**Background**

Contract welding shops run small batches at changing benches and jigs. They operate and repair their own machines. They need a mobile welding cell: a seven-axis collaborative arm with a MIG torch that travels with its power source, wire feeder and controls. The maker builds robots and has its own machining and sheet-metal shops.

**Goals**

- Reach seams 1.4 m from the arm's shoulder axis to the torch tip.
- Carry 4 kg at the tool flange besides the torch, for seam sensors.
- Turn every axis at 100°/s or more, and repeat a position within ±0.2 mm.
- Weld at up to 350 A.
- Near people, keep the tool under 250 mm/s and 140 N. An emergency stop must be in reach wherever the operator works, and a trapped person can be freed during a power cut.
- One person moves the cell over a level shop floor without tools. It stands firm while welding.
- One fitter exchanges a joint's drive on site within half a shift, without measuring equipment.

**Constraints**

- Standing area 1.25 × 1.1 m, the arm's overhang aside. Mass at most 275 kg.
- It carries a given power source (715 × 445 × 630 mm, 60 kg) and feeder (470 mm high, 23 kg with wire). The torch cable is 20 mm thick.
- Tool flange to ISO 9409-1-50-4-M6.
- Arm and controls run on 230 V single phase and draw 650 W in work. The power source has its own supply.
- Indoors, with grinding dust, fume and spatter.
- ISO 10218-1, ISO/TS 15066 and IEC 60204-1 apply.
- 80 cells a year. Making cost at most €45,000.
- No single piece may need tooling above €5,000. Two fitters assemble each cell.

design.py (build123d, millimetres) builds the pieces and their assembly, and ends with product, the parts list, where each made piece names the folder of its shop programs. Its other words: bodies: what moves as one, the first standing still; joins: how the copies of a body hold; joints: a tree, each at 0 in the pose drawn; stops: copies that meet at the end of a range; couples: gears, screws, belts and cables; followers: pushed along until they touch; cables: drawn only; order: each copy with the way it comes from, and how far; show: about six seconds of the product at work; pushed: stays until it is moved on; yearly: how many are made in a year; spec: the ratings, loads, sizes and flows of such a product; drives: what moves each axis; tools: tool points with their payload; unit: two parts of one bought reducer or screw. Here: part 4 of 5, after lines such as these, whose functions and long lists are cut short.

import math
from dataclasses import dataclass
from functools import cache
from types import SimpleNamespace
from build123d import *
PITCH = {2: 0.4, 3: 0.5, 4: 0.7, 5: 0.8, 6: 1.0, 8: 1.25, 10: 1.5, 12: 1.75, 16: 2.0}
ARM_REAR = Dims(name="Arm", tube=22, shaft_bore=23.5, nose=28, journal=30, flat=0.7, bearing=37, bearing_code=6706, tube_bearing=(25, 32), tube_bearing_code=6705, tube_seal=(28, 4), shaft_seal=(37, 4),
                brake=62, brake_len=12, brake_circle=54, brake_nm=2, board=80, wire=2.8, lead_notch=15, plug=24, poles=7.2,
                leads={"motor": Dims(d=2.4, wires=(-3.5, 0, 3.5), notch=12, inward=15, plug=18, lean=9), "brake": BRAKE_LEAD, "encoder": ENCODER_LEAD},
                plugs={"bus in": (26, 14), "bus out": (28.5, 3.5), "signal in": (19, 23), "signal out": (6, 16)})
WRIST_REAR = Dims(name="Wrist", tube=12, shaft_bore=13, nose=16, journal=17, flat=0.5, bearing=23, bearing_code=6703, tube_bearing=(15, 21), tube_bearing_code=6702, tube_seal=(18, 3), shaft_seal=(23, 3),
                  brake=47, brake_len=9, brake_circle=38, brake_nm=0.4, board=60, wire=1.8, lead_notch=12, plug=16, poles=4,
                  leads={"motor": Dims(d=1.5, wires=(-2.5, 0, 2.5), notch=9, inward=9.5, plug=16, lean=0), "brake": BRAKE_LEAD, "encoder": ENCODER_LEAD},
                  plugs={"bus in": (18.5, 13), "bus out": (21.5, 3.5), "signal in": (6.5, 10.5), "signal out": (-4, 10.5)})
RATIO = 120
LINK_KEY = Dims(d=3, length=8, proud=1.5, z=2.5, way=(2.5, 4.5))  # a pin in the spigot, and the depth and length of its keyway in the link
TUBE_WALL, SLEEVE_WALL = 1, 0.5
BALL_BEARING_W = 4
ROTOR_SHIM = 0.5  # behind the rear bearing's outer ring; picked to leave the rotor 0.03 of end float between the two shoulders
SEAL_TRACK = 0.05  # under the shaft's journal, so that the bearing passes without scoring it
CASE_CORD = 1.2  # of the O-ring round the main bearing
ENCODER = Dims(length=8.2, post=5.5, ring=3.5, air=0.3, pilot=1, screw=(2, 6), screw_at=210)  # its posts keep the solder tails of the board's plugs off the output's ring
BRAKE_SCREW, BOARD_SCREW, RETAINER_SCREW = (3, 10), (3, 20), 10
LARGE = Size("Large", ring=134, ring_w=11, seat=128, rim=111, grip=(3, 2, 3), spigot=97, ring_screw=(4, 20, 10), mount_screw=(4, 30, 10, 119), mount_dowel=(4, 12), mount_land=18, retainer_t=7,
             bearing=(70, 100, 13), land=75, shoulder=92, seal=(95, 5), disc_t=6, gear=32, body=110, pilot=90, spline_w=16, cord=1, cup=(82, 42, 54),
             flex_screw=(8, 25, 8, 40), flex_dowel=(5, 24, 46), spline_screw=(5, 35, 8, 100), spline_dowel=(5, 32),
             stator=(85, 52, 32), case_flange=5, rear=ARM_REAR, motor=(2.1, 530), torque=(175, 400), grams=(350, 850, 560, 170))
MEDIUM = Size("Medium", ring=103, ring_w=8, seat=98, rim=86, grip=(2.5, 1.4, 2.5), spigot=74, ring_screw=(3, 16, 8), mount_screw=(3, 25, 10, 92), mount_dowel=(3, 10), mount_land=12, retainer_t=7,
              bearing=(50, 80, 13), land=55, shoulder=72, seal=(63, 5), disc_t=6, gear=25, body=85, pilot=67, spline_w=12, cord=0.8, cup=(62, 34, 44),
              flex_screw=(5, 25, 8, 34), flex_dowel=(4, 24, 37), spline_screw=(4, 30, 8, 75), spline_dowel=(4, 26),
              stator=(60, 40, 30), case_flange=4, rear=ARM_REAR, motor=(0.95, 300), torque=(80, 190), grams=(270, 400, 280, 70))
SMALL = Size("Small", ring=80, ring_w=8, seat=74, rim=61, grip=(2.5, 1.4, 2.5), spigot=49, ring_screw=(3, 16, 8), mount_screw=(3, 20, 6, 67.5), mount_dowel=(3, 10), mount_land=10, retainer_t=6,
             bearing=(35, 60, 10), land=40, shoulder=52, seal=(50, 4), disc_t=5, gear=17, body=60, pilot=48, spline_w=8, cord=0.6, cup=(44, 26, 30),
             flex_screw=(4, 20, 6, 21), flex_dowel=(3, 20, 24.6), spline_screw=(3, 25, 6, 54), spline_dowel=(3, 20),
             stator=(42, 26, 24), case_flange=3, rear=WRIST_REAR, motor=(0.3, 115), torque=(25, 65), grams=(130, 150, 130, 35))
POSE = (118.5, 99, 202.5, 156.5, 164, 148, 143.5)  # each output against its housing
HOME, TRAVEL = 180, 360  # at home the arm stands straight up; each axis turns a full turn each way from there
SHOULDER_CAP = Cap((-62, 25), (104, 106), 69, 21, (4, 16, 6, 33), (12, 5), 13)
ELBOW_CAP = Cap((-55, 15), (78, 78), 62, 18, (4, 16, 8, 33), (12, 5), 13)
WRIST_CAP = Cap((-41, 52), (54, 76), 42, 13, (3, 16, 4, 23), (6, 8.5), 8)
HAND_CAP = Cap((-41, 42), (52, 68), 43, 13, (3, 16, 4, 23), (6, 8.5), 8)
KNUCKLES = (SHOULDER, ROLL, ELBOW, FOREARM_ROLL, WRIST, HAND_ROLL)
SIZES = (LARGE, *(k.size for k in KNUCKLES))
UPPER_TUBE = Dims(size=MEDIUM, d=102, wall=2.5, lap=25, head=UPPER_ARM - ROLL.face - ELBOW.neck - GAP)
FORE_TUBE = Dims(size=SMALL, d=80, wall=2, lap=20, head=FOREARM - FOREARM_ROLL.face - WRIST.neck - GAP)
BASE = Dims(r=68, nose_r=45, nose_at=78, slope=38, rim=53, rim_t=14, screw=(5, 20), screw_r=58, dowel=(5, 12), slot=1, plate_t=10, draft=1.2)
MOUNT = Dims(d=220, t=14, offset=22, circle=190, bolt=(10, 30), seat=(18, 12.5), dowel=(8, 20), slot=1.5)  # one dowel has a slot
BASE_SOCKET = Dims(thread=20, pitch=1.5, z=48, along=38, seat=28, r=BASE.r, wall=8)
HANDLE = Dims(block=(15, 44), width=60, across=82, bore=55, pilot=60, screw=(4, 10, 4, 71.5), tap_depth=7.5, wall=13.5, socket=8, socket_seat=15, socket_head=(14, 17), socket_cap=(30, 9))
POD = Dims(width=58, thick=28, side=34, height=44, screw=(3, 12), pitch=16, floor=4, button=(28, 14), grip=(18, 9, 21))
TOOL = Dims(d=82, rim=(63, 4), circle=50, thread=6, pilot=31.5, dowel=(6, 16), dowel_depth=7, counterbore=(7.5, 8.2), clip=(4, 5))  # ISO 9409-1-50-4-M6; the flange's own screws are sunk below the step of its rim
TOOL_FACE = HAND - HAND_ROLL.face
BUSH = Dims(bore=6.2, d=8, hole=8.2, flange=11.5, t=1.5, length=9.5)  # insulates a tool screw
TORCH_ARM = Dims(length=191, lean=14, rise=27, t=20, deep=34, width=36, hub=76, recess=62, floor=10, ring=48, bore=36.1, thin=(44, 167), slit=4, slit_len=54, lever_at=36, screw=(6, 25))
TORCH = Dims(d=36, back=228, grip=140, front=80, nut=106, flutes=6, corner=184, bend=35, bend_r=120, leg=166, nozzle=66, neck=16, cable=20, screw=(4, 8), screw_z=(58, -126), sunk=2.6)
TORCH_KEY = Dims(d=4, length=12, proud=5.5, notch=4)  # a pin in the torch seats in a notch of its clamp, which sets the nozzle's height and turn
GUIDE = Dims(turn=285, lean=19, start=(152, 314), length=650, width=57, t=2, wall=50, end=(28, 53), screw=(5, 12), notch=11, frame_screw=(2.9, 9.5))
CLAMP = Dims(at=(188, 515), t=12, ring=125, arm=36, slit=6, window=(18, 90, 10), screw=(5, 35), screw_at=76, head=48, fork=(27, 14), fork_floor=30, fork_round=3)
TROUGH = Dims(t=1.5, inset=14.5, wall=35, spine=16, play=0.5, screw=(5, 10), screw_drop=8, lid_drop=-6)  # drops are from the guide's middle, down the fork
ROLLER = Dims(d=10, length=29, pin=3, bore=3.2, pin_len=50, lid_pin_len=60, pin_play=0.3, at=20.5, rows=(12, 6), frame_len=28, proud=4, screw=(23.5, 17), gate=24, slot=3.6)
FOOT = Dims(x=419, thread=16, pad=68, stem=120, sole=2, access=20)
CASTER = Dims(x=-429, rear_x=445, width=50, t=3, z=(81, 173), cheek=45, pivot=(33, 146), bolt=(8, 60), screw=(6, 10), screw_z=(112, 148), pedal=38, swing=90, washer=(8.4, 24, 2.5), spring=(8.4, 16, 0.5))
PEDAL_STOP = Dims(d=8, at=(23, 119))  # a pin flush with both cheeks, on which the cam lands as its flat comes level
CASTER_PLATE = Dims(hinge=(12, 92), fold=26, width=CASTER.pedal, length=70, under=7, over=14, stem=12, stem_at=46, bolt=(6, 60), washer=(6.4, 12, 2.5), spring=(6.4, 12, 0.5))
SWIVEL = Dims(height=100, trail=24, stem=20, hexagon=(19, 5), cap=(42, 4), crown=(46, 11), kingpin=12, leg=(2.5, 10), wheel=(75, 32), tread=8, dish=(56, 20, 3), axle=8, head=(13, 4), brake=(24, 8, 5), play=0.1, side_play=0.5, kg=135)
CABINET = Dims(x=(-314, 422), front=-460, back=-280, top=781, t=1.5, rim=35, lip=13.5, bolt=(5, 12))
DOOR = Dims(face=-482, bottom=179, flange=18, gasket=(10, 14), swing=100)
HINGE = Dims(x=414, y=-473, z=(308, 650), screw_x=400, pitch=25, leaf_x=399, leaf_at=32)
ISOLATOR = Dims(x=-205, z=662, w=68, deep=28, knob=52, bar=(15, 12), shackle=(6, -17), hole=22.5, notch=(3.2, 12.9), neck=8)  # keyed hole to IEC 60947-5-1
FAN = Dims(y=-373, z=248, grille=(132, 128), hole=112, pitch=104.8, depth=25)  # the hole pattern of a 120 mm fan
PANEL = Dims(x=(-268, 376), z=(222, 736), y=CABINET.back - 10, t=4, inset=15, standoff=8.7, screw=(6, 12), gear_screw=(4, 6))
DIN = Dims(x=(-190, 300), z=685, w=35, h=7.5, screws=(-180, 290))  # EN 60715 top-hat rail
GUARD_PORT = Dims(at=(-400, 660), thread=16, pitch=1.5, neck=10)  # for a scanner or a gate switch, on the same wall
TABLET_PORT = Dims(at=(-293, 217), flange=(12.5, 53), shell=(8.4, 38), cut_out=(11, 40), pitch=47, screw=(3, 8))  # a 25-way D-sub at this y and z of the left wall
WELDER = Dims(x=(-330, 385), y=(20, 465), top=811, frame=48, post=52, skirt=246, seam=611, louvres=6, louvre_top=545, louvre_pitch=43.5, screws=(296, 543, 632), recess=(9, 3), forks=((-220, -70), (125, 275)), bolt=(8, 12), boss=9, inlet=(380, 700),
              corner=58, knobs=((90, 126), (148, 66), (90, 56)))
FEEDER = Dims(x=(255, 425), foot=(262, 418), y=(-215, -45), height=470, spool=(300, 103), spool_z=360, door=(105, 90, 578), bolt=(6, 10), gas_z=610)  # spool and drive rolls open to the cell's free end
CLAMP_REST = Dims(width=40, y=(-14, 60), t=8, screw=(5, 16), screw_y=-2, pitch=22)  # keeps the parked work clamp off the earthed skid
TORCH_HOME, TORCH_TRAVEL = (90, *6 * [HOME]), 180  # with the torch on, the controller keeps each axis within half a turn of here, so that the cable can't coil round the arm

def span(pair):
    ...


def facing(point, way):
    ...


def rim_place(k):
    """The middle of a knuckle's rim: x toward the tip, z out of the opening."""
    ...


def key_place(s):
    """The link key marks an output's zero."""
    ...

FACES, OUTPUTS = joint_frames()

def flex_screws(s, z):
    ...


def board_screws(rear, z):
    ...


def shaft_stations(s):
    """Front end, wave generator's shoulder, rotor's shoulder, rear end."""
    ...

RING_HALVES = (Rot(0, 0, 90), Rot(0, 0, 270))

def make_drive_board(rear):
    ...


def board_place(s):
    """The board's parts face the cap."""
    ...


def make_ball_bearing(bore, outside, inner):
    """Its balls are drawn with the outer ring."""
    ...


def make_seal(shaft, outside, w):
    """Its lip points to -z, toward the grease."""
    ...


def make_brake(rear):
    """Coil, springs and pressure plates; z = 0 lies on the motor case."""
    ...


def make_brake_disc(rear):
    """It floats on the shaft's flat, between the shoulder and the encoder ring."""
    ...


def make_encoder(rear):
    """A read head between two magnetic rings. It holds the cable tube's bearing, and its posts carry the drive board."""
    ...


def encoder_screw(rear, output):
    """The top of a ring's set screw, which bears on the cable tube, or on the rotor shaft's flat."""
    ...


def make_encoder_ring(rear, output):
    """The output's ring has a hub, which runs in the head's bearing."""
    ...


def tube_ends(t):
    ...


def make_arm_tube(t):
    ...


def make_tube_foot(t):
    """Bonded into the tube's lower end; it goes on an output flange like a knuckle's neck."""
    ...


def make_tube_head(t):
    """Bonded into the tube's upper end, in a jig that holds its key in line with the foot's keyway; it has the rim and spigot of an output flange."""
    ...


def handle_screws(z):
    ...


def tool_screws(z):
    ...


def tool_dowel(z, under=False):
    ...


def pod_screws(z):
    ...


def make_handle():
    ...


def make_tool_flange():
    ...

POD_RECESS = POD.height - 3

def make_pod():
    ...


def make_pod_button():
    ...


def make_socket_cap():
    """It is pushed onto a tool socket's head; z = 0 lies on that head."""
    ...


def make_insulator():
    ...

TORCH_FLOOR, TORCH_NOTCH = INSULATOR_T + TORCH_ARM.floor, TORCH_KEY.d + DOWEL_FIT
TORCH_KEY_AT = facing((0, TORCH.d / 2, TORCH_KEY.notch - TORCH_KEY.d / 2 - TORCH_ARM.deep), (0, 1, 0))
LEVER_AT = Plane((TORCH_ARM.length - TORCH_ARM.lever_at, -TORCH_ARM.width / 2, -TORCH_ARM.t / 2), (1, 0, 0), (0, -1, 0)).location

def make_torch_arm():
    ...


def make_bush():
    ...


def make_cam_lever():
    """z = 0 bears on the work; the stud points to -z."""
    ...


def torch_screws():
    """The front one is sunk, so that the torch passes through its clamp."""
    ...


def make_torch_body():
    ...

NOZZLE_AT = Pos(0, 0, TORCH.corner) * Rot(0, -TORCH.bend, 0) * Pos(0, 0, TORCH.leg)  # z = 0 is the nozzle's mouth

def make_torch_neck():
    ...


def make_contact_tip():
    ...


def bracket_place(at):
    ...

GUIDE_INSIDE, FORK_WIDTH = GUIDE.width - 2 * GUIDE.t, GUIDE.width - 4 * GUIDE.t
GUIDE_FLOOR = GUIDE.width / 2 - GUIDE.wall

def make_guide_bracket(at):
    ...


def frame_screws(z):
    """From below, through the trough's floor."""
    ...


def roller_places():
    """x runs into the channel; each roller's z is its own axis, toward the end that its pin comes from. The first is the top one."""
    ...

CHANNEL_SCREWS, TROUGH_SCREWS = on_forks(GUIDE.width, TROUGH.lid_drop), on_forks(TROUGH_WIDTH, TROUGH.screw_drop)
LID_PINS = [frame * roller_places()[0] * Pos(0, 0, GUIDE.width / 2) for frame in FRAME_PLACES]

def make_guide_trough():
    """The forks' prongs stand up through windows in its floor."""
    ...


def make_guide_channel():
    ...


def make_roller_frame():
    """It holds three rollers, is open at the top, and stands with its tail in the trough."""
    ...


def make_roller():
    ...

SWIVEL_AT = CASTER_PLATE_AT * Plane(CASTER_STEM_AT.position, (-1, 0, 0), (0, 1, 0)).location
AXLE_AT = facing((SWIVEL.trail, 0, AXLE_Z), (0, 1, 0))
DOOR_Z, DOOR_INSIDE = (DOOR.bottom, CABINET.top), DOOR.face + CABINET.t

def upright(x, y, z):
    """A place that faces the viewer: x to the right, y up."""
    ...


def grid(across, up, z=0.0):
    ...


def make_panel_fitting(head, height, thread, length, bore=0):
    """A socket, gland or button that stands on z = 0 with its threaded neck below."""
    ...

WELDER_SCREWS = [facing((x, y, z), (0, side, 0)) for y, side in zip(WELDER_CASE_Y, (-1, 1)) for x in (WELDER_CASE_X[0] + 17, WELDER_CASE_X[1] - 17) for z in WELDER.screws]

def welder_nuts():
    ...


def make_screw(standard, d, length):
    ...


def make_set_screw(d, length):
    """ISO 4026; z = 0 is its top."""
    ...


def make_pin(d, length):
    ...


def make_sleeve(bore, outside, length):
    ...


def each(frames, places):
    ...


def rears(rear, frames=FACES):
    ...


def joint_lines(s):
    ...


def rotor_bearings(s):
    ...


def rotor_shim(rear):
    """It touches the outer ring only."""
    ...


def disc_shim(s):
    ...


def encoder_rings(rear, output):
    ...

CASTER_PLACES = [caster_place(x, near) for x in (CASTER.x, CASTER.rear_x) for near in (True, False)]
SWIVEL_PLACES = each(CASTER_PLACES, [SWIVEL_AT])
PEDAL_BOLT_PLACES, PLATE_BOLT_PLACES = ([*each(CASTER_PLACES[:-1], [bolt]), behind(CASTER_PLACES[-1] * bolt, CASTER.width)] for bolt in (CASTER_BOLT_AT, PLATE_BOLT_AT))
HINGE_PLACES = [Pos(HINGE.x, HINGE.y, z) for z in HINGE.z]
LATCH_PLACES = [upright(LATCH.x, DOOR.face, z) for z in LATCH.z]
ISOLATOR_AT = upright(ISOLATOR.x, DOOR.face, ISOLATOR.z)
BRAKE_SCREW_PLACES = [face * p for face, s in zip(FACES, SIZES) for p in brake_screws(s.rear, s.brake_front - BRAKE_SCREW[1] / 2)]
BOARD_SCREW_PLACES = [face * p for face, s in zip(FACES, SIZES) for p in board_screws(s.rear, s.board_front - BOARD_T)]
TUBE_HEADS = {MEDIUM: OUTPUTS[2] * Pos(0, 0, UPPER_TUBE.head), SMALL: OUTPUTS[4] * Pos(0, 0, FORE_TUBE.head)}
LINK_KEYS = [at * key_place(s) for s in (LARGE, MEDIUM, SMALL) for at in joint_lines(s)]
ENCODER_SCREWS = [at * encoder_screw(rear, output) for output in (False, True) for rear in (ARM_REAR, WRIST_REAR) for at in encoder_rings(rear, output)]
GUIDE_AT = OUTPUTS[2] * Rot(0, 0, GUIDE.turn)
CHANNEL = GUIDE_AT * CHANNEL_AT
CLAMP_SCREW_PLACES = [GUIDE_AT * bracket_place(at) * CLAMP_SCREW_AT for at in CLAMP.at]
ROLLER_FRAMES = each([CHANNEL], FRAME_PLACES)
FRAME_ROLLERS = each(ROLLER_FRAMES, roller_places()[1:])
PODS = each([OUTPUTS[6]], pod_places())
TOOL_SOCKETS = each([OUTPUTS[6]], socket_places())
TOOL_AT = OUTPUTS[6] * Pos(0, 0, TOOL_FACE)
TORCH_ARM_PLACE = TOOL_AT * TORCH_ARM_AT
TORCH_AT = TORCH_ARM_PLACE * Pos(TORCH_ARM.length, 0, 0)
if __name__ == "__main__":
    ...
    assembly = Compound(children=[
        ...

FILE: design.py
        *[at * Pos(0, 0, z) * make_ball_bearing(ARM_REAR.journal, ARM_REAR.bearing, False) for at, s in rears(ARM_REAR) for z in rotor_bearings(s)],  # Arm rotor outer ring
        *[at * Pos(0, 0, z) * make_ball_bearing(ARM_REAR.journal, ARM_REAR.bearing, True) for at, s in rears(ARM_REAR) for z in rotor_bearings(s)],  # Arm rotor inner ring
        *[at * Pos(0, 0, s.brake_front) * make_brake(ARM_REAR) for at, s in rears(ARM_REAR)],  # Arm brake
        *[at * Pos(0, 0, s.brake_front) * make_brake_disc(ARM_REAR) for at, s in rears(ARM_REAR)],  # Arm brake disc
        *[at * Pos(0, 0, s.encoder_front) * make_encoder(ARM_REAR) for at, s in rears(ARM_REAR)],  # Arm encoder head
        *[at * make_encoder_ring(ARM_REAR, False) for at in encoder_rings(ARM_REAR, False)],  # Arm motor encoder ring
        *[at * make_encoder_ring(ARM_REAR, True) for at in encoder_rings(ARM_REAR, True)],  # Arm output encoder ring
        *[at * Pos(0, 0, s.encoder_front - ENCODER.length) * make_ball_bearing(*ARM_REAR.tube_bearing, False) for at, s in rears(ARM_REAR)],  # Arm tube outer ring
        *[at * Pos(0, 0, s.encoder_front - ENCODER.length) * make_ball_bearing(*ARM_REAR.tube_bearing, True) for at, s in rears(ARM_REAR, OUTPUTS)],  # Arm tube inner ring
        *[at * Pos(0, 0, shaft_stations(s)[0]) * Rot(180, 0, 0) * make_seal(ARM_REAR.tube, *ARM_REAR.tube_seal) for at, s in rears(ARM_REAR)],  # Arm tube seal
        *[at * Pos(0, 0, s.seal_floor) * Rot(180, 0, 0) * make_seal(ARM_REAR.journal - SEAL_TRACK, *ARM_REAR.shaft_seal) for at, s in rears(ARM_REAR)],  # Arm shaft seal
        *[at * Pos(0, 0, rotor_bearings(s)[1] - ROTOR_SHIM) * make_sleeve(*rotor_shim(ARM_REAR)) for at, s in rears(ARM_REAR)],  # Arm rotor shim
        *[at * board_place(s) * make_drive_board(ARM_REAR) for at, s in rears(ARM_REAR)],  # Arm drive board
        *[at * Pos(0, 0, z) * make_ball_bearing(WRIST_REAR.journal, WRIST_REAR.bearing, False) for at, s in rears(WRIST_REAR) for z in rotor_bearings(s)],  # Wrist rotor outer ring
        *[at * Pos(0, 0, z) * make_ball_bearing(WRIST_REAR.journal, WRIST_REAR.bearing, True) for at, s in rears(WRIST_REAR) for z in rotor_bearings(s)],  # Wrist rotor inner ring
        *[at * Pos(0, 0, s.brake_front) * make_brake(WRIST_REAR) for at, s in rears(WRIST_REAR)],  # Wrist brake
        *[at * Pos(0, 0, s.brake_front) * make_brake_disc(WRIST_REAR) for at, s in rears(WRIST_REAR)],  # Wrist brake disc
        *[at * Pos(0, 0, s.encoder_front) * make_encoder(WRIST_REAR) for at, s in rears(WRIST_REAR)],  # Wrist encoder head
        *[at * make_encoder_ring(WRIST_REAR, False) for at in encoder_rings(WRIST_REAR, False)],  # Wrist motor encoder ring
        *[at * make_encoder_ring(WRIST_REAR, True) for at in encoder_rings(WRIST_REAR, True)],  # Wrist output encoder ring
        *[at * Pos(0, 0, s.encoder_front - ENCODER.length) * make_ball_bearing(*WRIST_REAR.tube_bearing, False) for at, s in rears(WRIST_REAR)],  # Wrist tube outer ring
        *[at * Pos(0, 0, s.encoder_front - ENCODER.length) * make_ball_bearing(*WRIST_REAR.tube_bearing, True) for at, s in rears(WRIST_REAR, OUTPUTS)],  # Wrist tube inner ring
        *[at * Pos(0, 0, shaft_stations(s)[0]) * Rot(180, 0, 0) * make_seal(WRIST_REAR.tube, *WRIST_REAR.tube_seal) for at, s in rears(WRIST_REAR)],  # Wrist tube seal
        *[at * Pos(0, 0, s.seal_floor) * Rot(180, 0, 0) * make_seal(WRIST_REAR.journal - SEAL_TRACK, *WRIST_REAR.shaft_seal) for at, s in rears(WRIST_REAR)],  # Wrist shaft seal
        *[at * Pos(0, 0, rotor_bearings(s)[1] - ROTOR_SHIM) * make_sleeve(*rotor_shim(WRIST_REAR)) for at, s in rears(WRIST_REAR)],  # Wrist rotor shim
        *[at * board_place(s) * make_drive_board(WRIST_REAR) for at, s in rears(WRIST_REAR)],  # Wrist drive board
        *[at * make_screw("ISO4762", *BRAKE_SCREW) for at in BRAKE_SCREW_PLACES],  # Brake screw
        *[at * make_screw("ISO4762", *BOARD_SCREW) for at in BOARD_SCREW_PLACES],  # Board screw
        *[at * make_set_screw(*ENCODER.screw) for at in ENCODER_SCREWS],  # Encoder screw
        *[at * Pos(0, 0, LINK_KEY.proud - LINK_KEY.length) * make_pin(LINK_KEY.d, LINK_KEY.length) for at in LINK_KEYS],  # Link key
        OUTPUTS[2] * make_tube_foot(UPPER_TUBE),  # Upper arm foot-1
        OUTPUTS[2] * Pos(0, 0, tube_ends(UPPER_TUBE)[0]) * make_arm_tube(UPPER_TUBE),  # Upper arm tube-1
        TUBE_HEADS[UPPER_TUBE.size] * make_tube_head(UPPER_TUBE),  # Upper arm head-1
        OUTPUTS[4] * make_tube_foot(FORE_TUBE),  # Forearm foot-1
        OUTPUTS[4] * Pos(0, 0, tube_ends(FORE_TUBE)[0]) * make_arm_tube(FORE_TUBE),  # Forearm tube-1
        TUBE_HEADS[FORE_TUBE.size] * make_tube_head(FORE_TUBE),  # Forearm head-1
        GUIDE_AT * bracket_place(CLAMP.at[0]) * make_guide_bracket(CLAMP.at[0]),  # Long bracket-1
        GUIDE_AT * bracket_place(CLAMP.at[1]) * make_guide_bracket(CLAMP.at[1]),  # Short bracket-1
        *[at * make_screw("ISO4762", *CLAMP.screw) for at in CLAMP_SCREW_PLACES],  # Clamp screw
        CHANNEL * make_guide_channel(),  # Guide channel-1
        *[at * make_screw("ISO7380", *GUIDE.screw) for at in each([CHANNEL], CHANNEL_SCREWS)],  # Channel screw
        CHANNEL * make_guide_trough(),  # Guide trough-1
        *[at * make_screw("ISO7380", *TROUGH.screw) for at in each([CHANNEL], TROUGH_SCREWS)],  # Trough screw
        *[at * make_roller_frame() for at in ROLLER_FRAMES],  # Roller frame
        *[at * make_roller() for at in each(ROLLER_FRAMES, roller_places())],  # Roller
        *[at * Pos(0, 0, GUIDE_INSIDE / 2 - TROUGH.play - ROLLER.pin_play - ROLLER.pin_len) * make_pin(ROLLER.pin, ROLLER.pin_len) for at in FRAME_ROLLERS],  # Roller pin
        *[at * Pos(0, 0, -(GUIDE.width + ROLLER.lid_pin_len) / 2) * make_pin(ROLLER.pin, ROLLER.lid_pin_len) for at in each([CHANNEL], LID_PINS)],  # Top roller pin
        *[at * make_screw("TAPPING", *GUIDE.frame_screw) for at in each(ROLLER_FRAMES, frame_screws(GUIDE_FLOOR))],  # Frame screw
        OUTPUTS[6] * make_handle(),  # Handle-1
        OUTPUTS[6] * make_tool_flange(),  # Tool flange-1
        *[at * make_screw("ISO4762", *HANDLE.screw[:2]) for at in each([OUTPUTS[6]], handle_screws(TOOL_FACE - TOOL.counterbore[1]))],  # Flange screw
        *[at * make_pod() for at in PODS],  # Pod
        *[at * make_screw("ISO4762", *POD.screw) for at in each(PODS, pod_screws(POD.floor))],  # Pod screw
        *[at * Pos(0, 0, POD_RECESS) * make_pod_button() for at in PODS],  # Pod button
        *[at * make_panel_fitting(*HANDLE.socket_head, HANDLE.socket, 8) for at in TOOL_SOCKETS],  # Tool socket
        TOOL_SOCKETS[0] * Pos(0, 0, HANDLE.socket_head[1]) * make_socket_cap(),  # Socket cap-1
        TOOL_AT * make_insulator(),  # Insulator-1
        TOOL_AT * tool_dowel(-TOOL.dowel_depth)[0] * make_pin(*TOOL.dowel),  # Tool dowel-1
        TORCH_ARM_PLACE * make_torch_arm(),  # Torch arm-1
        *[at * make_bush() for at in each([TOOL_AT], tool_screws(TORCH_FLOOR))],  # Insulating bush
        *[at * make_screw("ISO4762", *TORCH_ARM.screw) for at in each([TOOL_AT], tool_screws(TORCH_FLOOR + BUSH.t))],  # Tool screw
        TORCH_ARM_PLACE * LEVER_AT * make_cam_lever(),  # Cam lever-1
        TORCH_AT * make_torch_body(),  # Torch body-1
        TORCH_AT * make_torch_neck(),  # Torch neck-1
        TORCH_AT * NOZZLE_AT * make_contact_tip(),  # Contact tip-1
        *[at * make_screw("ISO7380", *TORCH.screw) for at in each([TORCH_AT], torch_screws())],  # Torch screw
        TORCH_AT * TORCH_KEY_AT * Pos(0, 0, TORCH_KEY.proud - TORCH_KEY.length) * make_pin(TORCH_KEY.d, TORCH_KEY.length),  # Torch key-1
    ])


# ================================================================ the product
WHITE, BLACK, ANODISED = "white paint", "black plastic", "aluminium"
AL, HARD_AL, CAST_AL, STEEL, SHEET = "aluminium 6061-T6", "aluminium 7075-T6", "aluminium A356", "mild steel S235", "steel DC01"
AXES = ("base", "shoulder", "upper arm roll", "elbow", "forearm roll", "wrist bend", "tool roll")
LINKS = ("skid", "shoulder link", "roll link", "upper arm", "elbow link", "forearm", "hand", "tool")
HOUSINGS = [f"{name} housing-1" for name in ("Base", "Shoulder", "Roll", "Elbow", "Forearm", "Wrist", "Hand")]
CAPS = {SHOULDER_CAP: "Shoulder", ELBOW_CAP: "Elbow", WRIST_CAP: "Wrist", HAND_CAP: "Hand"}


def xyz(v):
    return [round(c, 4) for c in v]


def point(place, x=0.0, y=0.0, z=0.0):
    return xyz((place * Pos(x, y, z)).position)


def way(place, x=0.0, y=0.0, z=1.0):
    return [round(c, 6) for c in ((place * Pos(x, y, z)).position - place.position).normalized()]


def copies(name, count, first=0):
    return [f"{name}-{first + i + 1}" for i in range(count)]


def made(name, material, finish, **more):
    return {name: {"folder": name.lower().replace(" ", "_"), "material": material, "finish": finish, **more}}


def bought(name, what, finish, grams, material="steel", **more):
    return {name: {"bought": what, "finish": finish, "material": material, "grams": grams, **more}}


def standard(name, norm, size, **more):
    return {name: {"bought": f"{norm} M{size[0]}x{size[1]}", **more}}


def thread(place, d, depth, male=False, pitch=None):
    return {"male": male, "d": d, "pitch": pitch or PITCH[d], "from": point(place), "to": point(place, z=-depth)}


def fitting(name, what, finish, grams, d, pitch, length):
    return bought(name, what, finish, grams, "PA6", threads=[thread(Pos(), d, length, True, pitch)])


def lock_nut(name, d, pitch):
    return bought(name, f"lock nut M{d}x{pitch}", "zinc steel", round(d * d / 90), threads=[thread(Pos(0, 0, 4), d, 4, pitch=pitch)])


def dowel(name, size):
    return bought(name, "hardened dowel pin ISO 8734 {}x{}".format(*size), "steel", round(0.0062 * size[0] ** 2 * size[1], 1))


def diamond_pin(name, size):
    return bought(name, "hardened and ground diamond dowel pin {}x{}, round press seat m6, head g6".format(*size), "steel", round(0.0047 * size[0] ** 2 * size[1], 1))


def shim(name, size):
    bore, outside, t = size
    return bought(name, f"shim ring {bore}x{outside}x{t}, from a set in steps of 0.01", "steel", round(0.0062 * (outside ** 2 - bore ** 2) * t, 1), "spring steel")


def o_ring(name, bore, cord):
    return {name: {"bought": f"ORING {bore}x{cord}", "material": "rubber NBR"}}

def cartridge_pieces(s):
    n, (bearing, gear, stator, rotor) = s.name, s.grams
    gears = f"strain wave reducer, component set size {s.gear}, ratio {RATIO}"
    roller = "crossed roller bearing {}x{}x{}, sealed".format(*s.bearing)
    motor = f"frameless servo motor {s.stator[0]} mm, 48 V, {s.motor[1]} W, {s.motor[0]} N m"
    return {**made(f"{n} gear case", AL, ANODISED), **made(f"{n} retainer", AL, ANODISED), **made(f"{n} output flange", HARD_AL, ANODISED), **made(f"{n} clamp disc", HARD_AL, ANODISED),
            **made(f"{n} bearing plate", AL, ANODISED), **made(f"{n} motor case", AL, ANODISED), **made(f"{n} rotor shaft", "alloy steel 42CrMo4", "steel"), **made(f"{n} cable tube", AL, ANODISED),
            **made(f"{n} joint ring", HARD_AL, "chrome"), **bought(f"{n} cable sleeve", f"nylon sleeving {s.rear.tube - 2 * TUBE_WALL} x {SLEEVE_WALL}, {span(s.sleeve_ends):g} long", "white plastic", s.rear.tube // 6, "PA6"),
            **bought(f"{n} seal", f"rotary shaft seal {s.land}x{s.seal[0]}x{s.seal[1]} NBR", "black rubber", s.land // 6, "rubber NBR"),
            **o_ring(f"{n} spline O-ring", s.pilot, s.cord), **o_ring(f"{n} case O-ring", s.bearing[1], CASE_CORD), **shim(f"{n} disc shim", disc_shim(s)),
            **bought(f"{n} circular spline", gears, "steel", round(0.55 * gear)), **bought(f"{n} wave generator", gears, "steel", round(0.27 * gear)),
            **bought(f"{n} flexspline", gears, "steel", round(0.18 * gear), threads=[thread(p, s.flex_screw[0], s.flex_boss) for p in flex_screws(s, s.boss_front)]),
            **bought(f"{n} bearing outer ring", roller, "steel", round(0.65 * bearing)), **bought(f"{n} bearing inner ring", roller, "steel", round(0.35 * bearing)),
            **bought(f"{n} stator", motor, "copper", stator), **bought(f"{n} rotor", motor, "blackened steel", rotor),
            **diamond_pin(f"{n} flexspline dowel", s.flex_dowel), **diamond_pin(f"{n} spline dowel", s.spline_dowel), **dowel(f"{n} mounting dowel", s.mount_dowel), **standard(f"{n} ring screw", "ISO4762", s.ring_screw),
            **standard(f"{n} mounting screw", "ISO4762", s.mount_screw), **standard(f"{n} retainer screw", "ISO4762", (s.mount_screw[0], RETAINER_SCREW)),
            **standard(f"{n} flexspline screw", "ISO4762", s.flex_screw), **standard(f"{n} spline screw", "ISO4762", s.spline_screw)}


def rear_pieces(rear):
    n, big = rear.name, rear is ARM_REAR
    ball = f"ball bearing {rear.bearing_code}-2RS, {rear.journal}x{rear.bearing}x{BALL_BEARING_W}"
    tube_ball = "ball bearing {}-2RS, {}x{}x{}".format(rear.tube_bearing_code, *rear.tube_bearing, BALL_BEARING_W)
    rings = [[thread(encoder_screw(rear, output), *ENCODER.screw)] for output in (False, True)]
    brake = f"spring-applied brake 48 V {6 if big else 4} W, {rear.brake_nm} N m"
    return {**bought(f"{n} rotor outer ring", ball, "steel", 5 if big else 3), **bought(f"{n} rotor inner ring", ball, "steel", 3 if big else 2),
            **bought(f"{n} brake", brake, "blackened steel", 135 if big else 70, threads=[thread(p, BOARD_SCREW[0], 7) for p in board_screws(rear, -rear.brake_len)]),
            **bought(f"{n} brake disc", brake, "steel", 22 if big else 10),
            **bought(f"{n} tube outer ring", tube_ball, "steel", 4 if big else 2), **bought(f"{n} tube inner ring", tube_ball, "steel", 3 if big else 1.5),
            **bought(f"{n} tube seal", "rotary shaft seal {}x{}x{} FKM".format(rear.tube, *rear.tube_seal), "black rubber", 2 if big else 1, "rubber FKM"),
            **bought(f"{n} shaft seal", "rotary shaft seal {}x{}x{} FKM".format(rear.journal, *rear.shaft_seal), "black rubber", 3 if big else 1.5, "rubber FKM"), **shim(f"{n} rotor shim", rotor_shim(rear)),
            **bought(f"{n} encoder head", f"dual absolute encoder read head {rear.brake} mm, 3.3 V, 17 and 20 bit, with a turn counter that needs no supply", ANODISED, 42 if big else 26, "aluminium"),
            **bought(f"{n} motor encoder ring", f"magnetic encoder ring, bore {rear.nose}", "blackened steel", 17 if big else 11, threads=rings[0]),
            **bought(f"{n} output encoder ring", f"magnetic encoder ring with hub, bore {rear.tube}", "blackened steel", 27 if big else 16, threads=rings[1]), **made(f"{n} drive board", "FR4", "green")}


FOOT_UNIT, STOP_BOX_UNIT = f"swivel levelling foot M16, pad {FOOT.pad}, with bonded rubber sole", "emergency stop box with two NC contacts, three-position enabling switch, reset and brake release buttons, axis switch, holding magnet and 5 m lead"
WELDER_UNIT, TORCH_UNIT = "MIG welding power source 350 A, 230 to 575 V three-phase", "air-cooled MIG torch 350 A with trigger and 4 m cable"
CASTER_UNIT = f"swivel caster with wheel brake, polyurethane wheel {SWIVEL.wheel[0]} x {SWIVEL.wheel[1]}, {SWIVEL.height} high, stem M{CASTER_PLATE.stem} x {SWIVEL.stem}, rated {SWIVEL.kg} kg"
HINGE_UNIT, LATCH_UNIT, ISOLATOR_UNIT = "concealed cabinet hinge", "quarter-turn cam latch with spring washer", "door-mounted rotary isolator switch 25 A with detent"
pieces = {
    **made("Near rail", STEEL, WHITE), **made("Far rail", STEEL, WHITE), **made("Cross member", STEEL, WHITE), **made("Deck", STEEL, WHITE), **made("Welder tray", STEEL, WHITE),
    **made("Column", STEEL, WHITE), **made("Gusset", STEEL, WHITE), **made("Top plate", STEEL, WHITE),
    **bought("Levelling foot", FOOT_UNIT, "zinc steel", 460, threads=[thread(Pos(0, 0, FOOT.stem), FOOT.thread, FOOT.stem - 38, True)]), **bought("Foot sole", FOOT_UNIT, "black rubber", 9, "rubber NBR"),
    "Foot lock nut": {"bought": "ISO4035 M16"}, **made("Caster bracket", "structural steel S355", "black paint"), **made("Caster pedal", AL, "black anodised"),
    **standard("Caster screw", "ISO7380", CASTER.screw, finish="blackened steel"), **standard("Pedal bolt", "ISO7380", CASTER.bolt, finish="blackened steel"), "Pedal nut": {"bought": "ISO7040 M8", "finish": "blackened steel"},
    "Pedal stop": {"bought": f"ISO2338 {PEDAL_STOP.d}x{CASTER.width}", "finish": "blackened steel"},
    **bought("Pedal washer", "nylon friction washer {}x{}x{}".format(*CASTER.washer), BLACK, 1.1, "PA6"), "Pedal spring": {"bought": "DIN137 M8"},
    **made("Caster plate", AL, "black anodised"), **standard("Plate bolt", "ISO7380", CASTER_PLATE.bolt, finish="blackened steel"), "Plate nut": {"bought": "ISO7040 M6", "finish": "blackened steel"},
    **bought("Plate washer", "nylon friction washer {}x{}x{}".format(*CASTER_PLATE.washer), BLACK, 0.2, "PA6"), "Plate spring": {"bought": "DIN137 M6"},
    **bought("Caster stem", CASTER_UNIT, "zinc steel", 80, threads=[thread(Pos(0, 0, SWIVEL.stem), CASTER_PLATE.stem, SWIVEL.stem, True)]),
    **bought("Caster fork", CASTER_UNIT, "zinc steel", 220), **bought("Caster wheel", CASTER_UNIT, "grey plastic", 140, "polyurethane"),
    **made("Cabinet shell", SHEET, WHITE), **made("Cabinet roof", SHEET, WHITE), **made("Cabinet floor", SHEET, WHITE), **made("Door", SHEET, WHITE), **made("Door gasket", "foam", "black rubber"),
    **made("Back plate", "aluminium 5052-H32", "aluminium"), **standard("Cabinet bolt", "ISO4762", CABINET.bolt), **standard("Back plate screw", "ISO4762", PANEL.screw), "Standoff": {"bought": "STANDOFF M6x10"},
    "Cabinet washer": {"bought": "ISO7089 M5"}, "Back plate washer": {"bought": "ISO7089 M6"},
    **bought("Hinge body leaf", HINGE_UNIT, "zinc steel", 45, threads=[thread(facing((HINGE.leaf_x - HINGE.x, CABINET.front - HINGE.y, side * HINGE.leaf_at), (0, 1, 0)), 4, 10) for side in (-1, 1)]),
    **bought("Hinge door leaf", HINGE_UNIT, "zinc steel", 55, threads=[thread(upright(HINGE.screw_x - HINGE.x, DOOR_INSIDE - HINGE.y, side * HINGE.pitch / 2), 5, 9.5) for side in (-1, 1)]),
    **standard("Door screw", "ISO7380", (5, 10), finish="zinc steel"), **standard("Hinge screw", "ISO7380", (4, 10)),
    **bought("Latch body", LATCH_UNIT, "chrome", 40, "zinc", threads=[thread(Pos(), 22, 20, True, 1.5)]), **bought("Latch cam", LATCH_UNIT, "chrome", 40), **lock_nut("Latch nut", 22, 1.5),
    **bought("Isolator plate", ISOLATOR_UNIT, BLACK, 45, "PA6", threads=[thread(Pos(), 22, ISOLATOR.neck, True, 1.5)]), **lock_nut("Isolator nut", 22, 1.5),
    **bought("Isolator knob", ISOLATOR_UNIT, BLACK, 25, "PA6"), **bought("Isolator switch", ISOLATOR_UNIT, "grey plastic", 110, "PA6"),
    **bought("Filter grille", "fan filter grille 120 mm with mat and captive M4 nuts", BLACK, 60, "ABS", threads=[thread(p * Rot(180, 0, 0), 4, 7) for p in grid(FAN.pitch, FAN.pitch)]),
    **bought("Fan", "axial fan 120 mm, 24 V 4 W", BLACK, 170, "PBT-GF30"), **standard("Fan screw", "ISO4762", (4, 30)), **standard("Vent screw", "ISO4762", (4, 8)),
    **bought("Control computer", "sealed control computer, 24 V 90 W, with CAN, Ethernet and USB", "dark grey paint", 6000),
    **bought("Motor supply", "power supply 100 to 240 V AC to 48 V 21 A, 42 A for 5 s", "aluminium", 1500), **bought("Shunt regulator", "shunt regulator 52 V 150 W, 1000 W for 5 s, with thermal cut-out", "aluminium", 450),
    **bought("DIN rail", f"top-hat rail 35 x 7.5, {span(DIN.x)} long", "zinc steel", 160), **standard("Gear screw", "ISO7380", PANEL.gear_screw),
    **bought("Fuse holder", "three-pole fuse holder with DC fuses 25 A, 1 A and 0.5 A, clip-on", "light grey plastic", 180, "PA6"),
    **bought("Breaker", "two-pole circuit breaker C16, clip-on", "light grey plastic", 240, "PA6"), **bought("Logic supply", "power supply 100 to 240 V AC to 24 V 10 A, clip-on", "aluminium", 600),
    **bought("Contactor", "DC contactor 48 V 50 A, coil 24 V, with mirror contact, clip-on", "dark grey plastic", 350, "PA6"),
    **bought("Safety relay", "programmable two-channel safety relay 24 V, PL e, with 16 inputs, CANopen Safety, monitored reset and six timed NO contacts, clip-on", "yellow plastic", 380, "PA6"),
    **bought("Backup battery", "uninterruptible supply 24 V 5 A with charger, fuse and sealed lead battery 1.3 Ah", "dark grey paint", 1900), **bought("Auxiliary supply", "DC converter 24 V to 48 V 1.25 A, clip-on", "light grey plastic", 170, "PA6"),
    **fitting("Guard socket", "M12 panel socket for a two-channel protective stop, with bridging plug", "chrome", 20, GUARD_PORT.thread, GUARD_PORT.pitch, GUARD_PORT.neck), **lock_nut("Guard nut", GUARD_PORT.thread, GUARD_PORT.pitch),
    **bought("Network switch", "Ethernet switch 24 V 3 W, clip-on", "dark grey paint", 200), **bought("Terminal row", "row of terminal blocks 41 A with earth terminal, clip-on", "grey plastic", 200, "PA6"),
    **fitting("Stop button", "emergency stop button 22 mm, two NC contacts", "red plastic", 70, 22, 1.5, 14), **fitting("Mains inlet", "mains inlet socket 250 V 16 A, earthed", BLACK, 35, 22, 1.5, 14), **lock_nut("Panel nut", 22, 1.5),
    **bought("Stop box", STOP_BOX_UNIT, "yellow plastic", 520, "PC"), **bought("Stop box magnet", STOP_BOX_UNIT, "zinc steel", 30, "neodymium magnet"), **bought("Stop box button", STOP_BOX_UNIT, "red plastic", 30, "PA6"),
    **bought("Tablet socket", "panel socket D-sub 25", "chrome", 12), **standard("Socket screw", "ISO7380", TABLET_PORT.screw), "Socket nut": {"bought": "ISO4032 M3"}, **fitting("Cable gland", "cable gland M20", BLACK, 12, 20, 1.5, 9), **lock_nut("Gland nut", 20, 1.5),
    **standard("Earth stud", "ISO4762", (6, 16)), "Earth nut": {"bought": "ISO4032 M6"}, "Door earth nut": {"bought": "ISO4032 M6"},
    **bought("Door earth stud", "weld stud M6 x 12, coppered", "copper", 3, threads=[thread(Pos(0, 0, 12), 6, 11, True)]), **bought("Lead clamp", "self-adhesive twin cable clamp, 8 mm", BLACK, 16, "PA6"),
    **bought("Welder case", WELDER_UNIT, "#0c3f96 paint", 49000), **bought("Welder frame", WELDER_UNIT, BLACK, 2000, "PA6"), **bought("Welder panel", WELDER_UNIT, "#262626 plastic", 1500, "ABS"),
    **bought("Welder skirt", WELDER_UNIT, "grey paint", 4500, threads=[thread(p, WELDER.bolt[0], WELDER.boss) for p in welder_nuts()]),
    **bought("Welder screw", WELDER_UNIT, "blackened steel", 2), **bought("Welder knob", WELDER_UNIT, "grey plastic", 10, "ABS"), **bought("Welder louvres", WELDER_UNIT, "grey plastic", 600, "ABS"), **bought("Welder screen", WELDER_UNIT, BLACK, 400, "ABS"), **standard("Welder bolt", "ISO7380", WELDER.bolt),
    **bought("Wire feeder", "enclosed wire feeder 50 V, 1.3 to 25 m/min, with gas valve and a 15 kg spool S300", "#0c3f96 paint", 23000), **standard("Feeder bolt", "ISO4762", FEEDER.bolt),
    **bought("Work clamp", "spring work clamp 400 A", "zinc steel", 420), **made("Clamp rest", "acetal (POM)", BLACK), **standard("Rest screw", "ISO7380", CLAMP_REST.screw),
    **made("Base foot", CAST_AL, WHITE), **standard("Base bolt", "ISO4762", MOUNT.bolt), **standard("Seam screw", "ISO4762", BASE.screw),
    "Base dowel": {"bought": "ISO2338 {}x{}".format(*MOUNT.dowel)}, "Seam dowel": {"bought": "ISO2338 {}x{}".format(*BASE.dowel)},
    **fitting("Base socket", "keyed hybrid panel socket M20, 48 V 40 A and five signal poles", "chrome", 45, BASE_SOCKET.thread, BASE_SOCKET.pitch, 10),
    **{name: piece for housing in HOUSINGS for name, piece in made(housing[:-2], CAST_AL, WHITE).items()},
    **{name: piece for n in CAPS.values() for name, piece in {**made(f"{n} cap", "PA12", WHITE), **made(f"{n} gasket", "foam", "white rubber")}.items()},
    **standard("Arm cap screw", "ISO4762", SHOULDER_CAP.screw), **standard("Wrist cap screw", "ISO4762", HAND_CAP.screw, finish=WHITE),
    **cartridge_pieces(LARGE), **cartridge_pieces(MEDIUM), **cartridge_pieces(SMALL), **rear_pieces(ARM_REAR), **rear_pieces(WRIST_REAR),
    **standard("Brake screw", "ISO4762", BRAKE_SCREW), **standard("Board screw", "ISO4762", BOARD_SCREW), **standard("Encoder screw", "ISO4026", ENCODER.screw), "Link key": {"bought": f"ISO2338 {LINK_KEY.d}x{LINK_KEY.length}"},
    **{name: piece for limb in ("Upper arm", "Forearm") for part in ("foot", "tube", "head") for name, piece in made(f"{limb} {part}", AL, WHITE).items()},
    **made("Long bracket", AL, WHITE), **made("Short bracket", AL, WHITE), **made("Guide channel", "aluminium 5052-H32", WHITE), **made("Roller frame", "PA12", "dark grey plastic"), **made("Roller", "acetal (POM)", "white plastic"),
    **standard("Clamp screw", "ISO4762", CLAMP.screw), **standard("Channel screw", "ISO7380", GUIDE.screw), "Roller pin": {"bought": f"ISO2338 {ROLLER.pin}x{ROLLER.pin_len}"},
    **made("Guide trough", "aluminium 5052-H32", WHITE), **standard("Trough screw", "ISO7380", TROUGH.screw), "Top roller pin": {"bought": f"ISO2338 {ROLLER.pin}x{ROLLER.lid_pin_len}"},
    "Frame screw": {"bought": "TAPPING {}x{}".format(*GUIDE.frame_screw), "finish": WHITE},
    **made("Handle", AL, "light grey paint"), **made("Tool flange", AL, ANODISED), **made("Pod", "PA12", "#5a5a5c paint"), **standard("Flange screw", "ISO4762", HANDLE.screw), **standard("Pod screw", "ISO4762", POD.screw),
    **bought("Pod button", "sealed push button, self-adhesive", "grey plastic", 3, "PC"), **fitting("Tool socket", "M8 panel socket with cap, for a dry contact", BLACK, 8, HANDLE.socket, 1, 8),
    **bought("Socket cap", "push-on cap for a panel socket", "black rubber", 6, "rubber NBR"),
    **made("Insulator", "phenolic laminate", BLACK), **bought("Tool dowel", "zirconia dowel pin {} h6 x {}".format(*TOOL.dowel), "white plastic", 3, "ceramic"),
    **bought("Insulating bush", "flanged insulating bush M6, glass laminate", "green plastic", 1, "phenolic laminate"), **made("Torch arm", AL, "black paint"), **standard("Tool screw", "ISO4762", TORCH_ARM.screw, finish="zinc steel"),
    **bought("Cam lever", "cam clamping lever with M6 stud", "chrome", 45, "aluminium", threads=[thread(Pos(0, 0, -10), 6, TORCH_ARM.width - 12, True)]),
    **bought("Torch body", TORCH_UNIT, BLACK, 620, "PA6-GF30", threads=[thread(p, TORCH.screw[0], TORCH.screw[1] + 1) for p in torch_screws()]), **bought("Torch neck", TORCH_UNIT, "chrome", 330), **bought("Contact tip", TORCH_UNIT, "copper", 10, "copper"),
    **standard("Torch screw", "ISO7380", TORCH.screw, finish="zinc steel"), "Torch key": {"bought": f"ISO2338 {TORCH_KEY.d}x{TORCH_KEY.length}"},
}


def part(j, name):
    """The copy of a cartridge piece that belongs to joint j."""
    return f"{SIZES[j].name} {name}-{SIZES[:j].count(SIZES[j]) + 1}"


def rear_part(j, name, count=1, index=0):
    return f"{SIZES[j].rear.name} {name}-{count * sum(s.rear is SIZES[j].rear for s in SIZES[:j]) + index + 1}"


def screw_set(j, name, count):
    return copies(f"{SIZES[j].name} {name} screw", count, count * SIZES[:j].count(SIZES[j]))


def flex_dowel_set(j):
    return copies(f"{SIZES[j].name} flexspline dowel", 2, 2 * SIZES[:j].count(SIZES[j]))


def spline_o_ring_set(j):
    return copies(f"{SIZES[j].name} spline O-ring", 2, 2 * SIZES[:j].count(SIZES[j]))


def link_key(s, index):
    return f"Link key-{sum(len(joint_lines(other)) for other in (LARGE, MEDIUM, SMALL) if other.ring > s.ring) + index + 1}"


def joint_line(s, index):
    """A ring's halves, its screws, and the key under it."""
    return [*copies(f"{s.name} joint ring", 2, 2 * index), *copies(f"{s.name} ring screw", 2, 2 * index), link_key(s, index)]


def cap_set(j):
    """Gasket, cap and screws of the knuckle that holds joint j."""
    k = KNUCKLES[j - 1]
    n = sum(other.cap is k.cap for other in KNUCKLES[:j])
    return [f"{CAPS[k.cap]} gasket-{n}", f"{CAPS[k.cap]} cap-{n}", *copies("Arm cap screw" if j < 4 else "Wrist cap screw", 2, 2 * ((j - 1) % 3))]


def housing_side(j):
    s = SIZES[j]
    return [HOUSINGS[j], *(part(j, n) for n in ("gear case", "retainer", "seal", "circular spline", "bearing plate", "motor case", "stator", "bearing outer ring", "spline dowel", "mounting dowel", "case O-ring")),
            *spline_o_ring_set(j), *(rear_part(j, n) for n in ("brake", "shaft seal", "rotor shim", "encoder head", "tube outer ring", "drive board")), *(rear_part(j, "rotor outer ring", 2, i) for i in (0, 1)),
            *screw_set(j, "mounting", s.mount_screw[2]), *screw_set(j, "retainer", 2), *screw_set(j, "spline", s.spline_screw[2]), *copies("Brake screw", 3, 3 * j), *copies("Board screw", 3, 3 * j), *cap_set(j)]


def output_side(j):
    s = SIZES[j]
    return [*(part(j, n) for n in ("output flange", "clamp disc", "disc shim", "flexspline", "bearing inner ring", "cable tube", "cable sleeve")), rear_part(j, "output encoder ring"), rear_part(j, "tube inner ring"),
            f"Encoder screw-{j + 8}", *screw_set(j, "flexspline", s.flex_screw[2]), *flex_dowel_set(j), *joint_line(s, SIZES[:j].count(s))]


def rotor_side(j):
    return [*(part(j, n) for n in ("rotor shaft", "rotor", "wave generator")), *(rear_part(j, n) for n in ("tube seal", "brake disc", "motor encoder ring")), f"Encoder screw-{j + 1}",
            *(rear_part(j, "rotor inner ring", 2, i) for i in (0, 1))]


GUIDE_COPIES = ["Long bracket-1", "Short bracket-1", "Guide channel-1", "Guide trough-1", *copies("Clamp screw", 2), *copies("Channel screw", 4), *copies("Trough screw", 4), *copies("Roller frame", 2), *copies("Roller", 8),
                *copies("Roller pin", 6), *copies("Top roller pin", 2), *copies("Frame screw", 4)]
TORCH_COPIES = ["Torch body-1", "Torch neck-1", "Contact tip-1"]
TOOL_COPIES = ["Handle-1", "Tool flange-1", *copies("Flange screw", 4), *copies("Pod", 2), *copies("Pod screw", 4), *copies("Pod button", 2), *copies("Tool socket", 2), "Socket cap-1", "Insulator-1", "Tool dowel-1", "Torch arm-1",
               *copies("Insulating bush", 4), *copies("Tool screw", 4), "Cam lever-1", *TORCH_COPIES, *copies("Torch screw", 2), "Torch key-1"]
WELDER_COPIES = ["Welder case-1", *copies("Welder screw", len(WELDER_SCREWS)), "Welder skirt-1", *copies("Welder frame", 2), "Welder panel-1", *copies("Welder knob", 3), "Welder louvres-1", "Welder screen-1"]
DIN_COPIES = ["Fuse holder-1", "Breaker-1", "Logic supply-1", "Contactor-1", "Contactor-2", "Safety relay-1", "Network switch-1", "Auxiliary supply-1", "Terminal row-1"]
LIFTS = list(zip((1, 2, 3, 4), ("near", "far", "near rear", "far rear"), CASTER_PLACES))
TUBES = {2: ("Upper arm", MEDIUM, 2), 4: ("Forearm", SMALL, 3)}  # the joint under each tube; its size; the ring at its head

LINES = [joint_line(s, SIZES[:j].count(s)) for j, s in enumerate(SIZES)] + [joint_line(s, ring) for _, s, ring in TUBES.values()]
SPIGOTS = [part(j, "output flange") for j in range(7)] + [f"{limb} head-1" for limb, _, _ in TUBES.values()]
NECKS = [HOUSINGS[1], HOUSINGS[2], "Upper arm foot-1", HOUSINGS[4], "Forearm foot-1", HOUSINGS[6], "Handle-1", HOUSINGS[3], HOUSINGS[5]]

bodies = {"skid": ["Near rail-1"], **{LINKS[j + 1]: output_side(j) + (housing_side(j + 1) if j < 6 else TOOL_COPIES) for j in range(7)}, **{f"{AXES[j]} rotor": rotor_side(j) for j in range(7)},
          "door": ["Door-1", "Door gasket-1", *copies("Hinge door leaf", 2), *copies("Door screw", 4), *copies("Latch body", 2), *copies("Latch nut", 2), "Isolator plate-1", "Isolator nut-1", "Isolator switch-1",
                   "Door earth stud-1", "Door earth nut-1", "Lead clamp-1"],
          "lower cam": ["Latch cam-1"], "upper cam": ["Latch cam-2"], "knob": ["Isolator knob-1"],
          **{f"{where} {name}": [f"Caster {name}-{i}"] for i, where, _ in LIFTS for name in ("pedal", "fork", "wheel")},
          **{f"{where} plate": [f"Caster plate-{i}", f"Caster stem-{i}"] for i, where, _ in LIFTS}}
for j, (limb, s, ring) in TUBES.items():
    bodies[LINKS[j + 1]] += [f"{limb} {end}-1" for end in ("foot", "tube", "head")] + joint_line(s, ring)
bodies["upper arm"] += GUIDE_COPIES


def cartridge_joins(j):
    shaft, flange = part(j, "rotor shaft"), part(j, "output flange")
    return [[part(j, "stator"), part(j, "motor case"), "glue"], [part(j, "seal"), part(j, "retainer"), "press"], [part(j, "bearing inner ring"), flange, "press"],
            [part(j, "cable tube"), flange, "glue"], [part(j, "cable sleeve"), part(j, "cable tube"), "glue"], [rear_part(j, "tube seal"), part(j, "wave generator"), "press"],
            *([pin, flange, "press"] for pin in flex_dowel_set(j)), *([part(j, f"{n} dowel"), part(j, "gear case"), "press"] for n in ("spline", "mounting")),
            [rear_part(j, "tube outer ring"), rear_part(j, "encoder head"), "press"], [rear_part(j, "tube inner ring"), rear_part(j, "output encoder ring"), "press"],
            *([part(j, n), shaft, "glue"] for n in ("rotor", "wave generator")), *([rear_part(j, "rotor inner ring", 2, i), shaft, "press"] for i in (0, 1)),
            [rear_part(j, "rotor outer ring", 2), part(j, "bearing plate"), "glue"], [rear_part(j, "shaft seal"), part(j, "bearing plate"), "press"],
            *([part(j, "clamp disc"), other, "glue"] for other in (flange, part(j, "flexspline")))]  # anaerobic flange sealant on both faces keeps the grease from the screws' holes


joins = [
    # MIG fillet welds on skid and pedestal, TIG seams on the cabinet. Every screw of the arm goes in with medium thread locker.
    *([member, rail, "weld"] for member in copies("Cross member", 3) for rail in ("Near rail-1", "Far rail-1")), *([plate, member, "weld"] for plate in ("Deck-1", "Welder tray-1") for member in copies("Cross member", 3)),
    ["Welder tray-1", "Far rail-1", "weld"], ["Column-1", "Deck-1", "weld"], ["Top plate-1", "Column-1", "weld"], *([gusset, other, "weld"] for gusset in copies("Gusset", 2) for other in ("Column-1", "Deck-1")),
    ["Cabinet roof-1", "Cabinet shell-1", "weld"], ["Cabinet floor-1", "Cabinet shell-1", "weld"], ["Door earth stud-1", "Door-1", "weld"],
    ["Door gasket-1", "Door-1", "glue"], ["Lead clamp-1", "Door-1", "glue"], *([standoff, "Cabinet shell-1", "press"] for standoff in copies("Standoff", 4)),
    *([unit, "DIN rail-1", "snap"] for unit in DIN_COPIES), *([pin, "Top plate-1", "press"] for pin in copies("Base dowel", 2)), *([pin, "Base foot-1", "press"] for pin in copies("Seam dowel", 2)),
    *(join for j in range(7) for join in cartridge_joins(j)), *([f"{limb} {end}-1", f"{limb} tube-1", "glue"] for limb, _, _ in TUBES.values() for end in ("foot", "head")),
    *([half, end, "clamp"] for line, *ends in zip(LINES, SPIGOTS, NECKS) for half in line[:2] for end in ends), *([line[-1], spigot, "press"] for line, spigot in zip(LINES, SPIGOTS)),
    ["Work clamp-1", "Clamp rest-1", "clamp"], ["Stop box magnet-1", "Cabinet shell-1", "magnet"], ["Socket cap-1", "Tool socket-1", "press"], ["Torch key-1", "Torch body-1", "press"],
    ["Long bracket-1", "Upper arm tube-1", "clamp"], ["Short bracket-1", "Upper arm tube-1", "clamp"],
    *([pin, f"Roller frame-{i // 3 + 1}", "glue"] for i, pin in enumerate(copies("Roller pin", 6))), *([pin, "Guide channel-1", "press"] for pin in copies("Top roller pin", 2)),
    *([f"Pedal stop-{i}", f"Caster bracket-{i}", "press"] for i, _, _ in LIFTS),
    *([f"Pod button-{i}", f"Pod-{i}", "glue"] for i in (1, 2)), ["Torch arm-1", "Torch body-1", "clamp"]]

joints = [
    # The ranges are those of the arm itself; with_torch is the controller's working limit while the torch and its cable are fitted.
    *({"name": AXES[j], "type": "hinge", "on": LINKS[j], "moves": LINKS[j + 1], "at": point(FACES[j]), "axis": way(FACES[j]), "range": [HOME - POSE[j] - TRAVEL, HOME - POSE[j] + TRAVEL],
       "with_torch": [TORCH_HOME[j] - POSE[j] - TORCH_TRAVEL, TORCH_HOME[j] - POSE[j] + TORCH_TRAVEL]} for j in range(7)),
    *({"name": f"{AXES[j]} motor", "type": "hinge", "on": LINKS[j], "moves": f"{AXES[j]} rotor", "at": point(FACES[j]), "axis": way(FACES[j])} for j in range(7)),
    {"name": "door", "type": "hinge", "on": "skid", "moves": "door", "at": point(HINGE_PLACES[0]), "axis": [0, 0, 1], "range": [0, DOOR.swing], "after": {"lower latch": 90, "upper latch": 90}, "holds_by": "hand"},
    *({"name": f"{where} latch", "type": "hinge", "on": "door", "moves": f"{where} cam", "at": point(at), "axis": [0, side, 0], "range": [0, 90], "holds_by": [f"Latch body-{i}", f"Latch cam-{i}"]}
      for i, where, at, side in zip((1, 2), ("lower", "upper"), LATCH_PLACES, (1, -1))),
    {"name": "isolator", "type": "hinge", "on": "door", "moves": "knob", "at": point(ISOLATOR_AT), "axis": [0, 1, 0], "range": [0, 90], "holds_by": ["Isolator plate-1", "Isolator knob-1"]},
    *({"name": f"{where} caster pedal", "type": "hinge", "on": "skid", "moves": f"{where} pedal", "at": point(at, 0, *CASTER.pivot), "axis": way(at, -1, 0, 0), "range": [0, CASTER.swing],
       "holds_by": [f"Pedal washer-{2 * i}", f"Caster pedal-{i}"]} for i, where, at in LIFTS),
    *({"name": f"{where} caster plate", "type": "hinge", "on": "skid", "moves": f"{where} plate", "at": point(at, 0, *CASTER_PLATE.hinge), "axis": way(at, -1, 0, 0), "range": [0, CASTER_PLATE.fold + 1],
       "holds_by": [f"Plate washer-{2 * i}", f"Caster plate-{i}"]} for i, where, at in LIFTS),
    *({"name": f"{where} caster swivel", "type": "hinge", "on": f"{where} plate", "moves": f"{where} fork", "at": point(at * SWIVEL_AT), "axis": way(at * SWIVEL_AT)} for _, where, at in LIFTS),
    *({"name": f"{where} caster wheel", "type": "hinge", "on": f"{where} fork", "moves": f"{where} wheel", "at": point(at * SWIVEL_AT * AXLE_AT), "axis": way(at * SWIVEL_AT * AXLE_AT)} for _, where, at in LIFTS)]


# ---------------------------------------------------------------- order of assembly
UP, DOWN, FRONT, REAR, LEFT, RIGHT = [0, 0, 1], [0, 0, -1], [0, -1, 0], [0, 1, 0], [-1, 0, 0], [1, 0, 0]


def put(names, source=None, travel=40):
    step = {"put": [names] if isinstance(names, str) else list(names)}
    return {**step, "from": source, "travel": travel} if source else step


def one_by_one(name, places, first=0, travel=40):
    """Each copy comes along the z of its own place."""
    return [put(copy, way(at), travel) for copy, at in zip(copies(name, len(places), first), places)]


def reach_in(names, *moves):
    """Through the cabinet's opening."""
    return {**put(names), "path": [*moves, [0, -250, 0]]}


def group(name, *steps):
    return {"group": name, "steps": list(steps)}


def key_step(s, index):
    return put(link_key(s, index), way(joint_lines(s)[index] * key_place(s)))


def cartridge_steps(j):
    s, axis, front, back, o_rings = SIZES[j], AXES[j], way(FACES[j]), way(FACES[j], z=-1), spline_o_ring_set(j)
    bearing = [[rear_part(j, f"rotor {ring} ring", 2, i) for ring in ("outer", "inner")] for i in (0, 1)]
    ring_screws = [put(f"Encoder screw-{i + 1}", way(ENCODER_SCREWS[i])) for i in (j, j + 7)]
    return [group(f"{axis} shaft", put(part(j, "rotor shaft")), put(part(j, "rotor"), front, 70), put(bearing[0], front), put(bearing[1], back)),
            group(f"{axis} motor", put(part(j, "motor case")), put(rear_part(j, "rotor shim"), front, 60), put(part(j, "stator"), front, 60), put(f"@{axis} shaft", front, 90),
                  put(part(j, "bearing plate"), front), put(rear_part(j, "shaft seal"), front), put(part(j, "wave generator"), front), put(rear_part(j, "tube seal"), front)),
            group(f"{axis} case", put(part(j, "gear case")), put([part(j, "spline dowel"), part(j, "mounting dowel")], back, 50)),
            group(f"{axis} encoder", put(rear_part(j, "encoder head")), put([rear_part(j, f"tube {ring} ring") for ring in ("outer", "inner")], back), put(rear_part(j, "output encoder ring"), back)),
            group(f"{axis} cartridge", put(part(j, "retainer")), put(part(j, "seal"), front), put(part(j, "output flange"), front), key_step(s, SIZES[:j].count(s)), put(flex_dowel_set(j), back),
                  put([part(j, "bearing outer ring"), part(j, "bearing inner ring")], back, 50), put([part(j, "case O-ring"), part(j, "disc shim")], back), put(part(j, "clamp disc"), back), put(part(j, "flexspline"), back),
                  put(screw_set(j, "flexspline", s.flex_screw[2]), front, 50), put(part(j, "cable tube"), back, 70), put(part(j, "cable sleeve"), back, 140),
                  put(f"@{axis} case", back, 140), put(screw_set(j, "retainer", 2), front), put(o_rings[0], back, 100), put(part(j, "circular spline"), back, 100), put(o_rings[1], back, 100), put(f"@{axis} motor", back, 100),
                  put(screw_set(j, "spline", s.spline_screw[2]), back, 100), put([rear_part(j, "brake"), rear_part(j, "brake disc")], back), put(copies("Brake screw", 3, 3 * j), back),
                  put(rear_part(j, "motor encoder ring"), back), ring_screws[0], put(f"@{axis} encoder", back), put(rear_part(j, "drive board"), back), put(copies("Board screw", 3, 3 * j), back), ring_screws[1])]


def ring_steps(s, index):
    halves = each([joint_lines(s)[index]], RING_HALVES)
    return [put(name, way(at, 0, 1, 0), s.ring / 2 + 10) for name, at in zip(joint_line(s, index), 2 * halves)]


def mounting_steps(j):
    return [put(f"@{AXES[j]} cartridge", way(FACES[j]), 170), put(screw_set(j, "mounting", SIZES[j].mount_screw[2]), way(FACES[j]), 50)]


def link_steps(j):
    """What stands on joint j's output, up to the next cartridge."""
    s, index, out, back, steps = SIZES[j], SIZES[:j].count(SIZES[j]), way(FACES[j]), way(FACES[j], z=-1), []
    if j in TUBES:
        limb, _, head = TUBES[j]
        steps += [group(f"{limb} with ends", put(f"{limb} tube-1"), put(f"{limb} foot-1", back, 50), put(f"{limb} head-1", out, 50), key_step(s, head)), put(f"@{limb} with ends", out), *ring_steps(s, index)]
        if s is MEDIUM:
            steps += [put("Long bracket-1", out, 420), put("Short bracket-1", out, 100), *one_by_one("Clamp screw", CLAMP_SCREW_PLACES)]
        index = head
    return [*steps, *cartridge_steps(j + 1), group(f"{AXES[j + 1]} knuckle", put(HOUSINGS[j + 1]), *mounting_steps(j + 1)), put(f"@{AXES[j + 1]} knuckle", out), *ring_steps(s, index)]


def cap_steps(j):
    out, (gasket, cap, *screws) = way(FACES[j] * rim_place(KNUCKLES[j - 1])), cap_set(j)
    return [put(gasket, out), put(cap, out), put(screws, out)]


def roller_steps(i):
    frame = ROLLER_FRAMES[i]
    return [group(f"rollers {i + 1}", put(f"Roller frame-{i + 1}"), put(copies("Roller", 3, 4 * i + 1), way(frame, -1, 0, 0)), *one_by_one("Roller pin", FRAME_ROLLERS[3 * i:3 * i + 3], 3 * i, 60)),
            put(f"@rollers {i + 1}", way(frame, -1, 0, 0)), put(copies("Frame screw", 2, 2 * i), way(frame, z=-1))]


def caster_steps(i):
    """The nuts come up from below, between the bracket and the cross member."""
    at, head = CASTER_PLACES[i], way(PEDAL_BOLT_PLACES[i])
    nut_path = [xyz(Vector(head) * -12), [0, 0, -90]]
    return [put(f"Caster bracket-{i + 1}", way(at, 0, 1, 0)), put(copies("Caster screw", 2, 2 * i), way(at, 0, 1, 0), 60), put(f"Pedal stop-{i + 1}", head, 60), put(f"Caster pedal-{i + 1}", way(at, 0, 1, 0), 60),
            put(copies("Pedal washer", 2, 2 * i), way(at, 0, 1, 0)), put(copies("Pedal spring", 2, 2 * i), way(at, 0, 1, 0)), put(f"Pedal bolt-{i + 1}", head, 70), {**put(f"Pedal nut-{i + 1}"), "path": nut_path},
            put(f"Caster plate-{i + 1}", DOWN, 60), put(copies("Plate washer", 2, 2 * i), DOWN), put(copies("Plate spring", 2, 2 * i), DOWN),
            put(f"Plate bolt-{i + 1}", head, 70), {**put(f"Plate nut-{i + 1}"), "path": nut_path}, put([f"Caster {name}-{i + 1}" for name in ("stem", "fork", "wheel")], way(SWIVEL_PLACES[i], z=-1))]


TOOL_OUT, TORCH_BACK = way(TOOL_AT), way(TORCH_AT, z=-1)
skid_steps = [
    put("Near rail-1"), put(copies("Cross member", 3), UP, 120), put("Far rail-1", REAR), put("Deck-1", UP), put("Welder tray-1", UP), put("Column-1", UP), put(copies("Gusset", 2), UP, 600), put("Top plate-1", UP),
    *(put(f"Foot lock nut-{i + 1}", LEFT if i % 2 == 0 else RIGHT, 70) for i in range(4)), *(put([f"Levelling foot-{i + 1}", f"Foot sole-{i + 1}"], DOWN, 60) for i in range(4)),
    *(step for i in range(4) for step in caster_steps(i)),
    put(WELDER_COPIES, UP), put(copies("Welder bolt", 4), DOWN), put("Clamp rest-1", UP), put(copies("Rest screw", 2), UP), put("Wire feeder-1", UP), put(copies("Feeder bolt", 4), UP), put("Work clamp-1", REAR)]
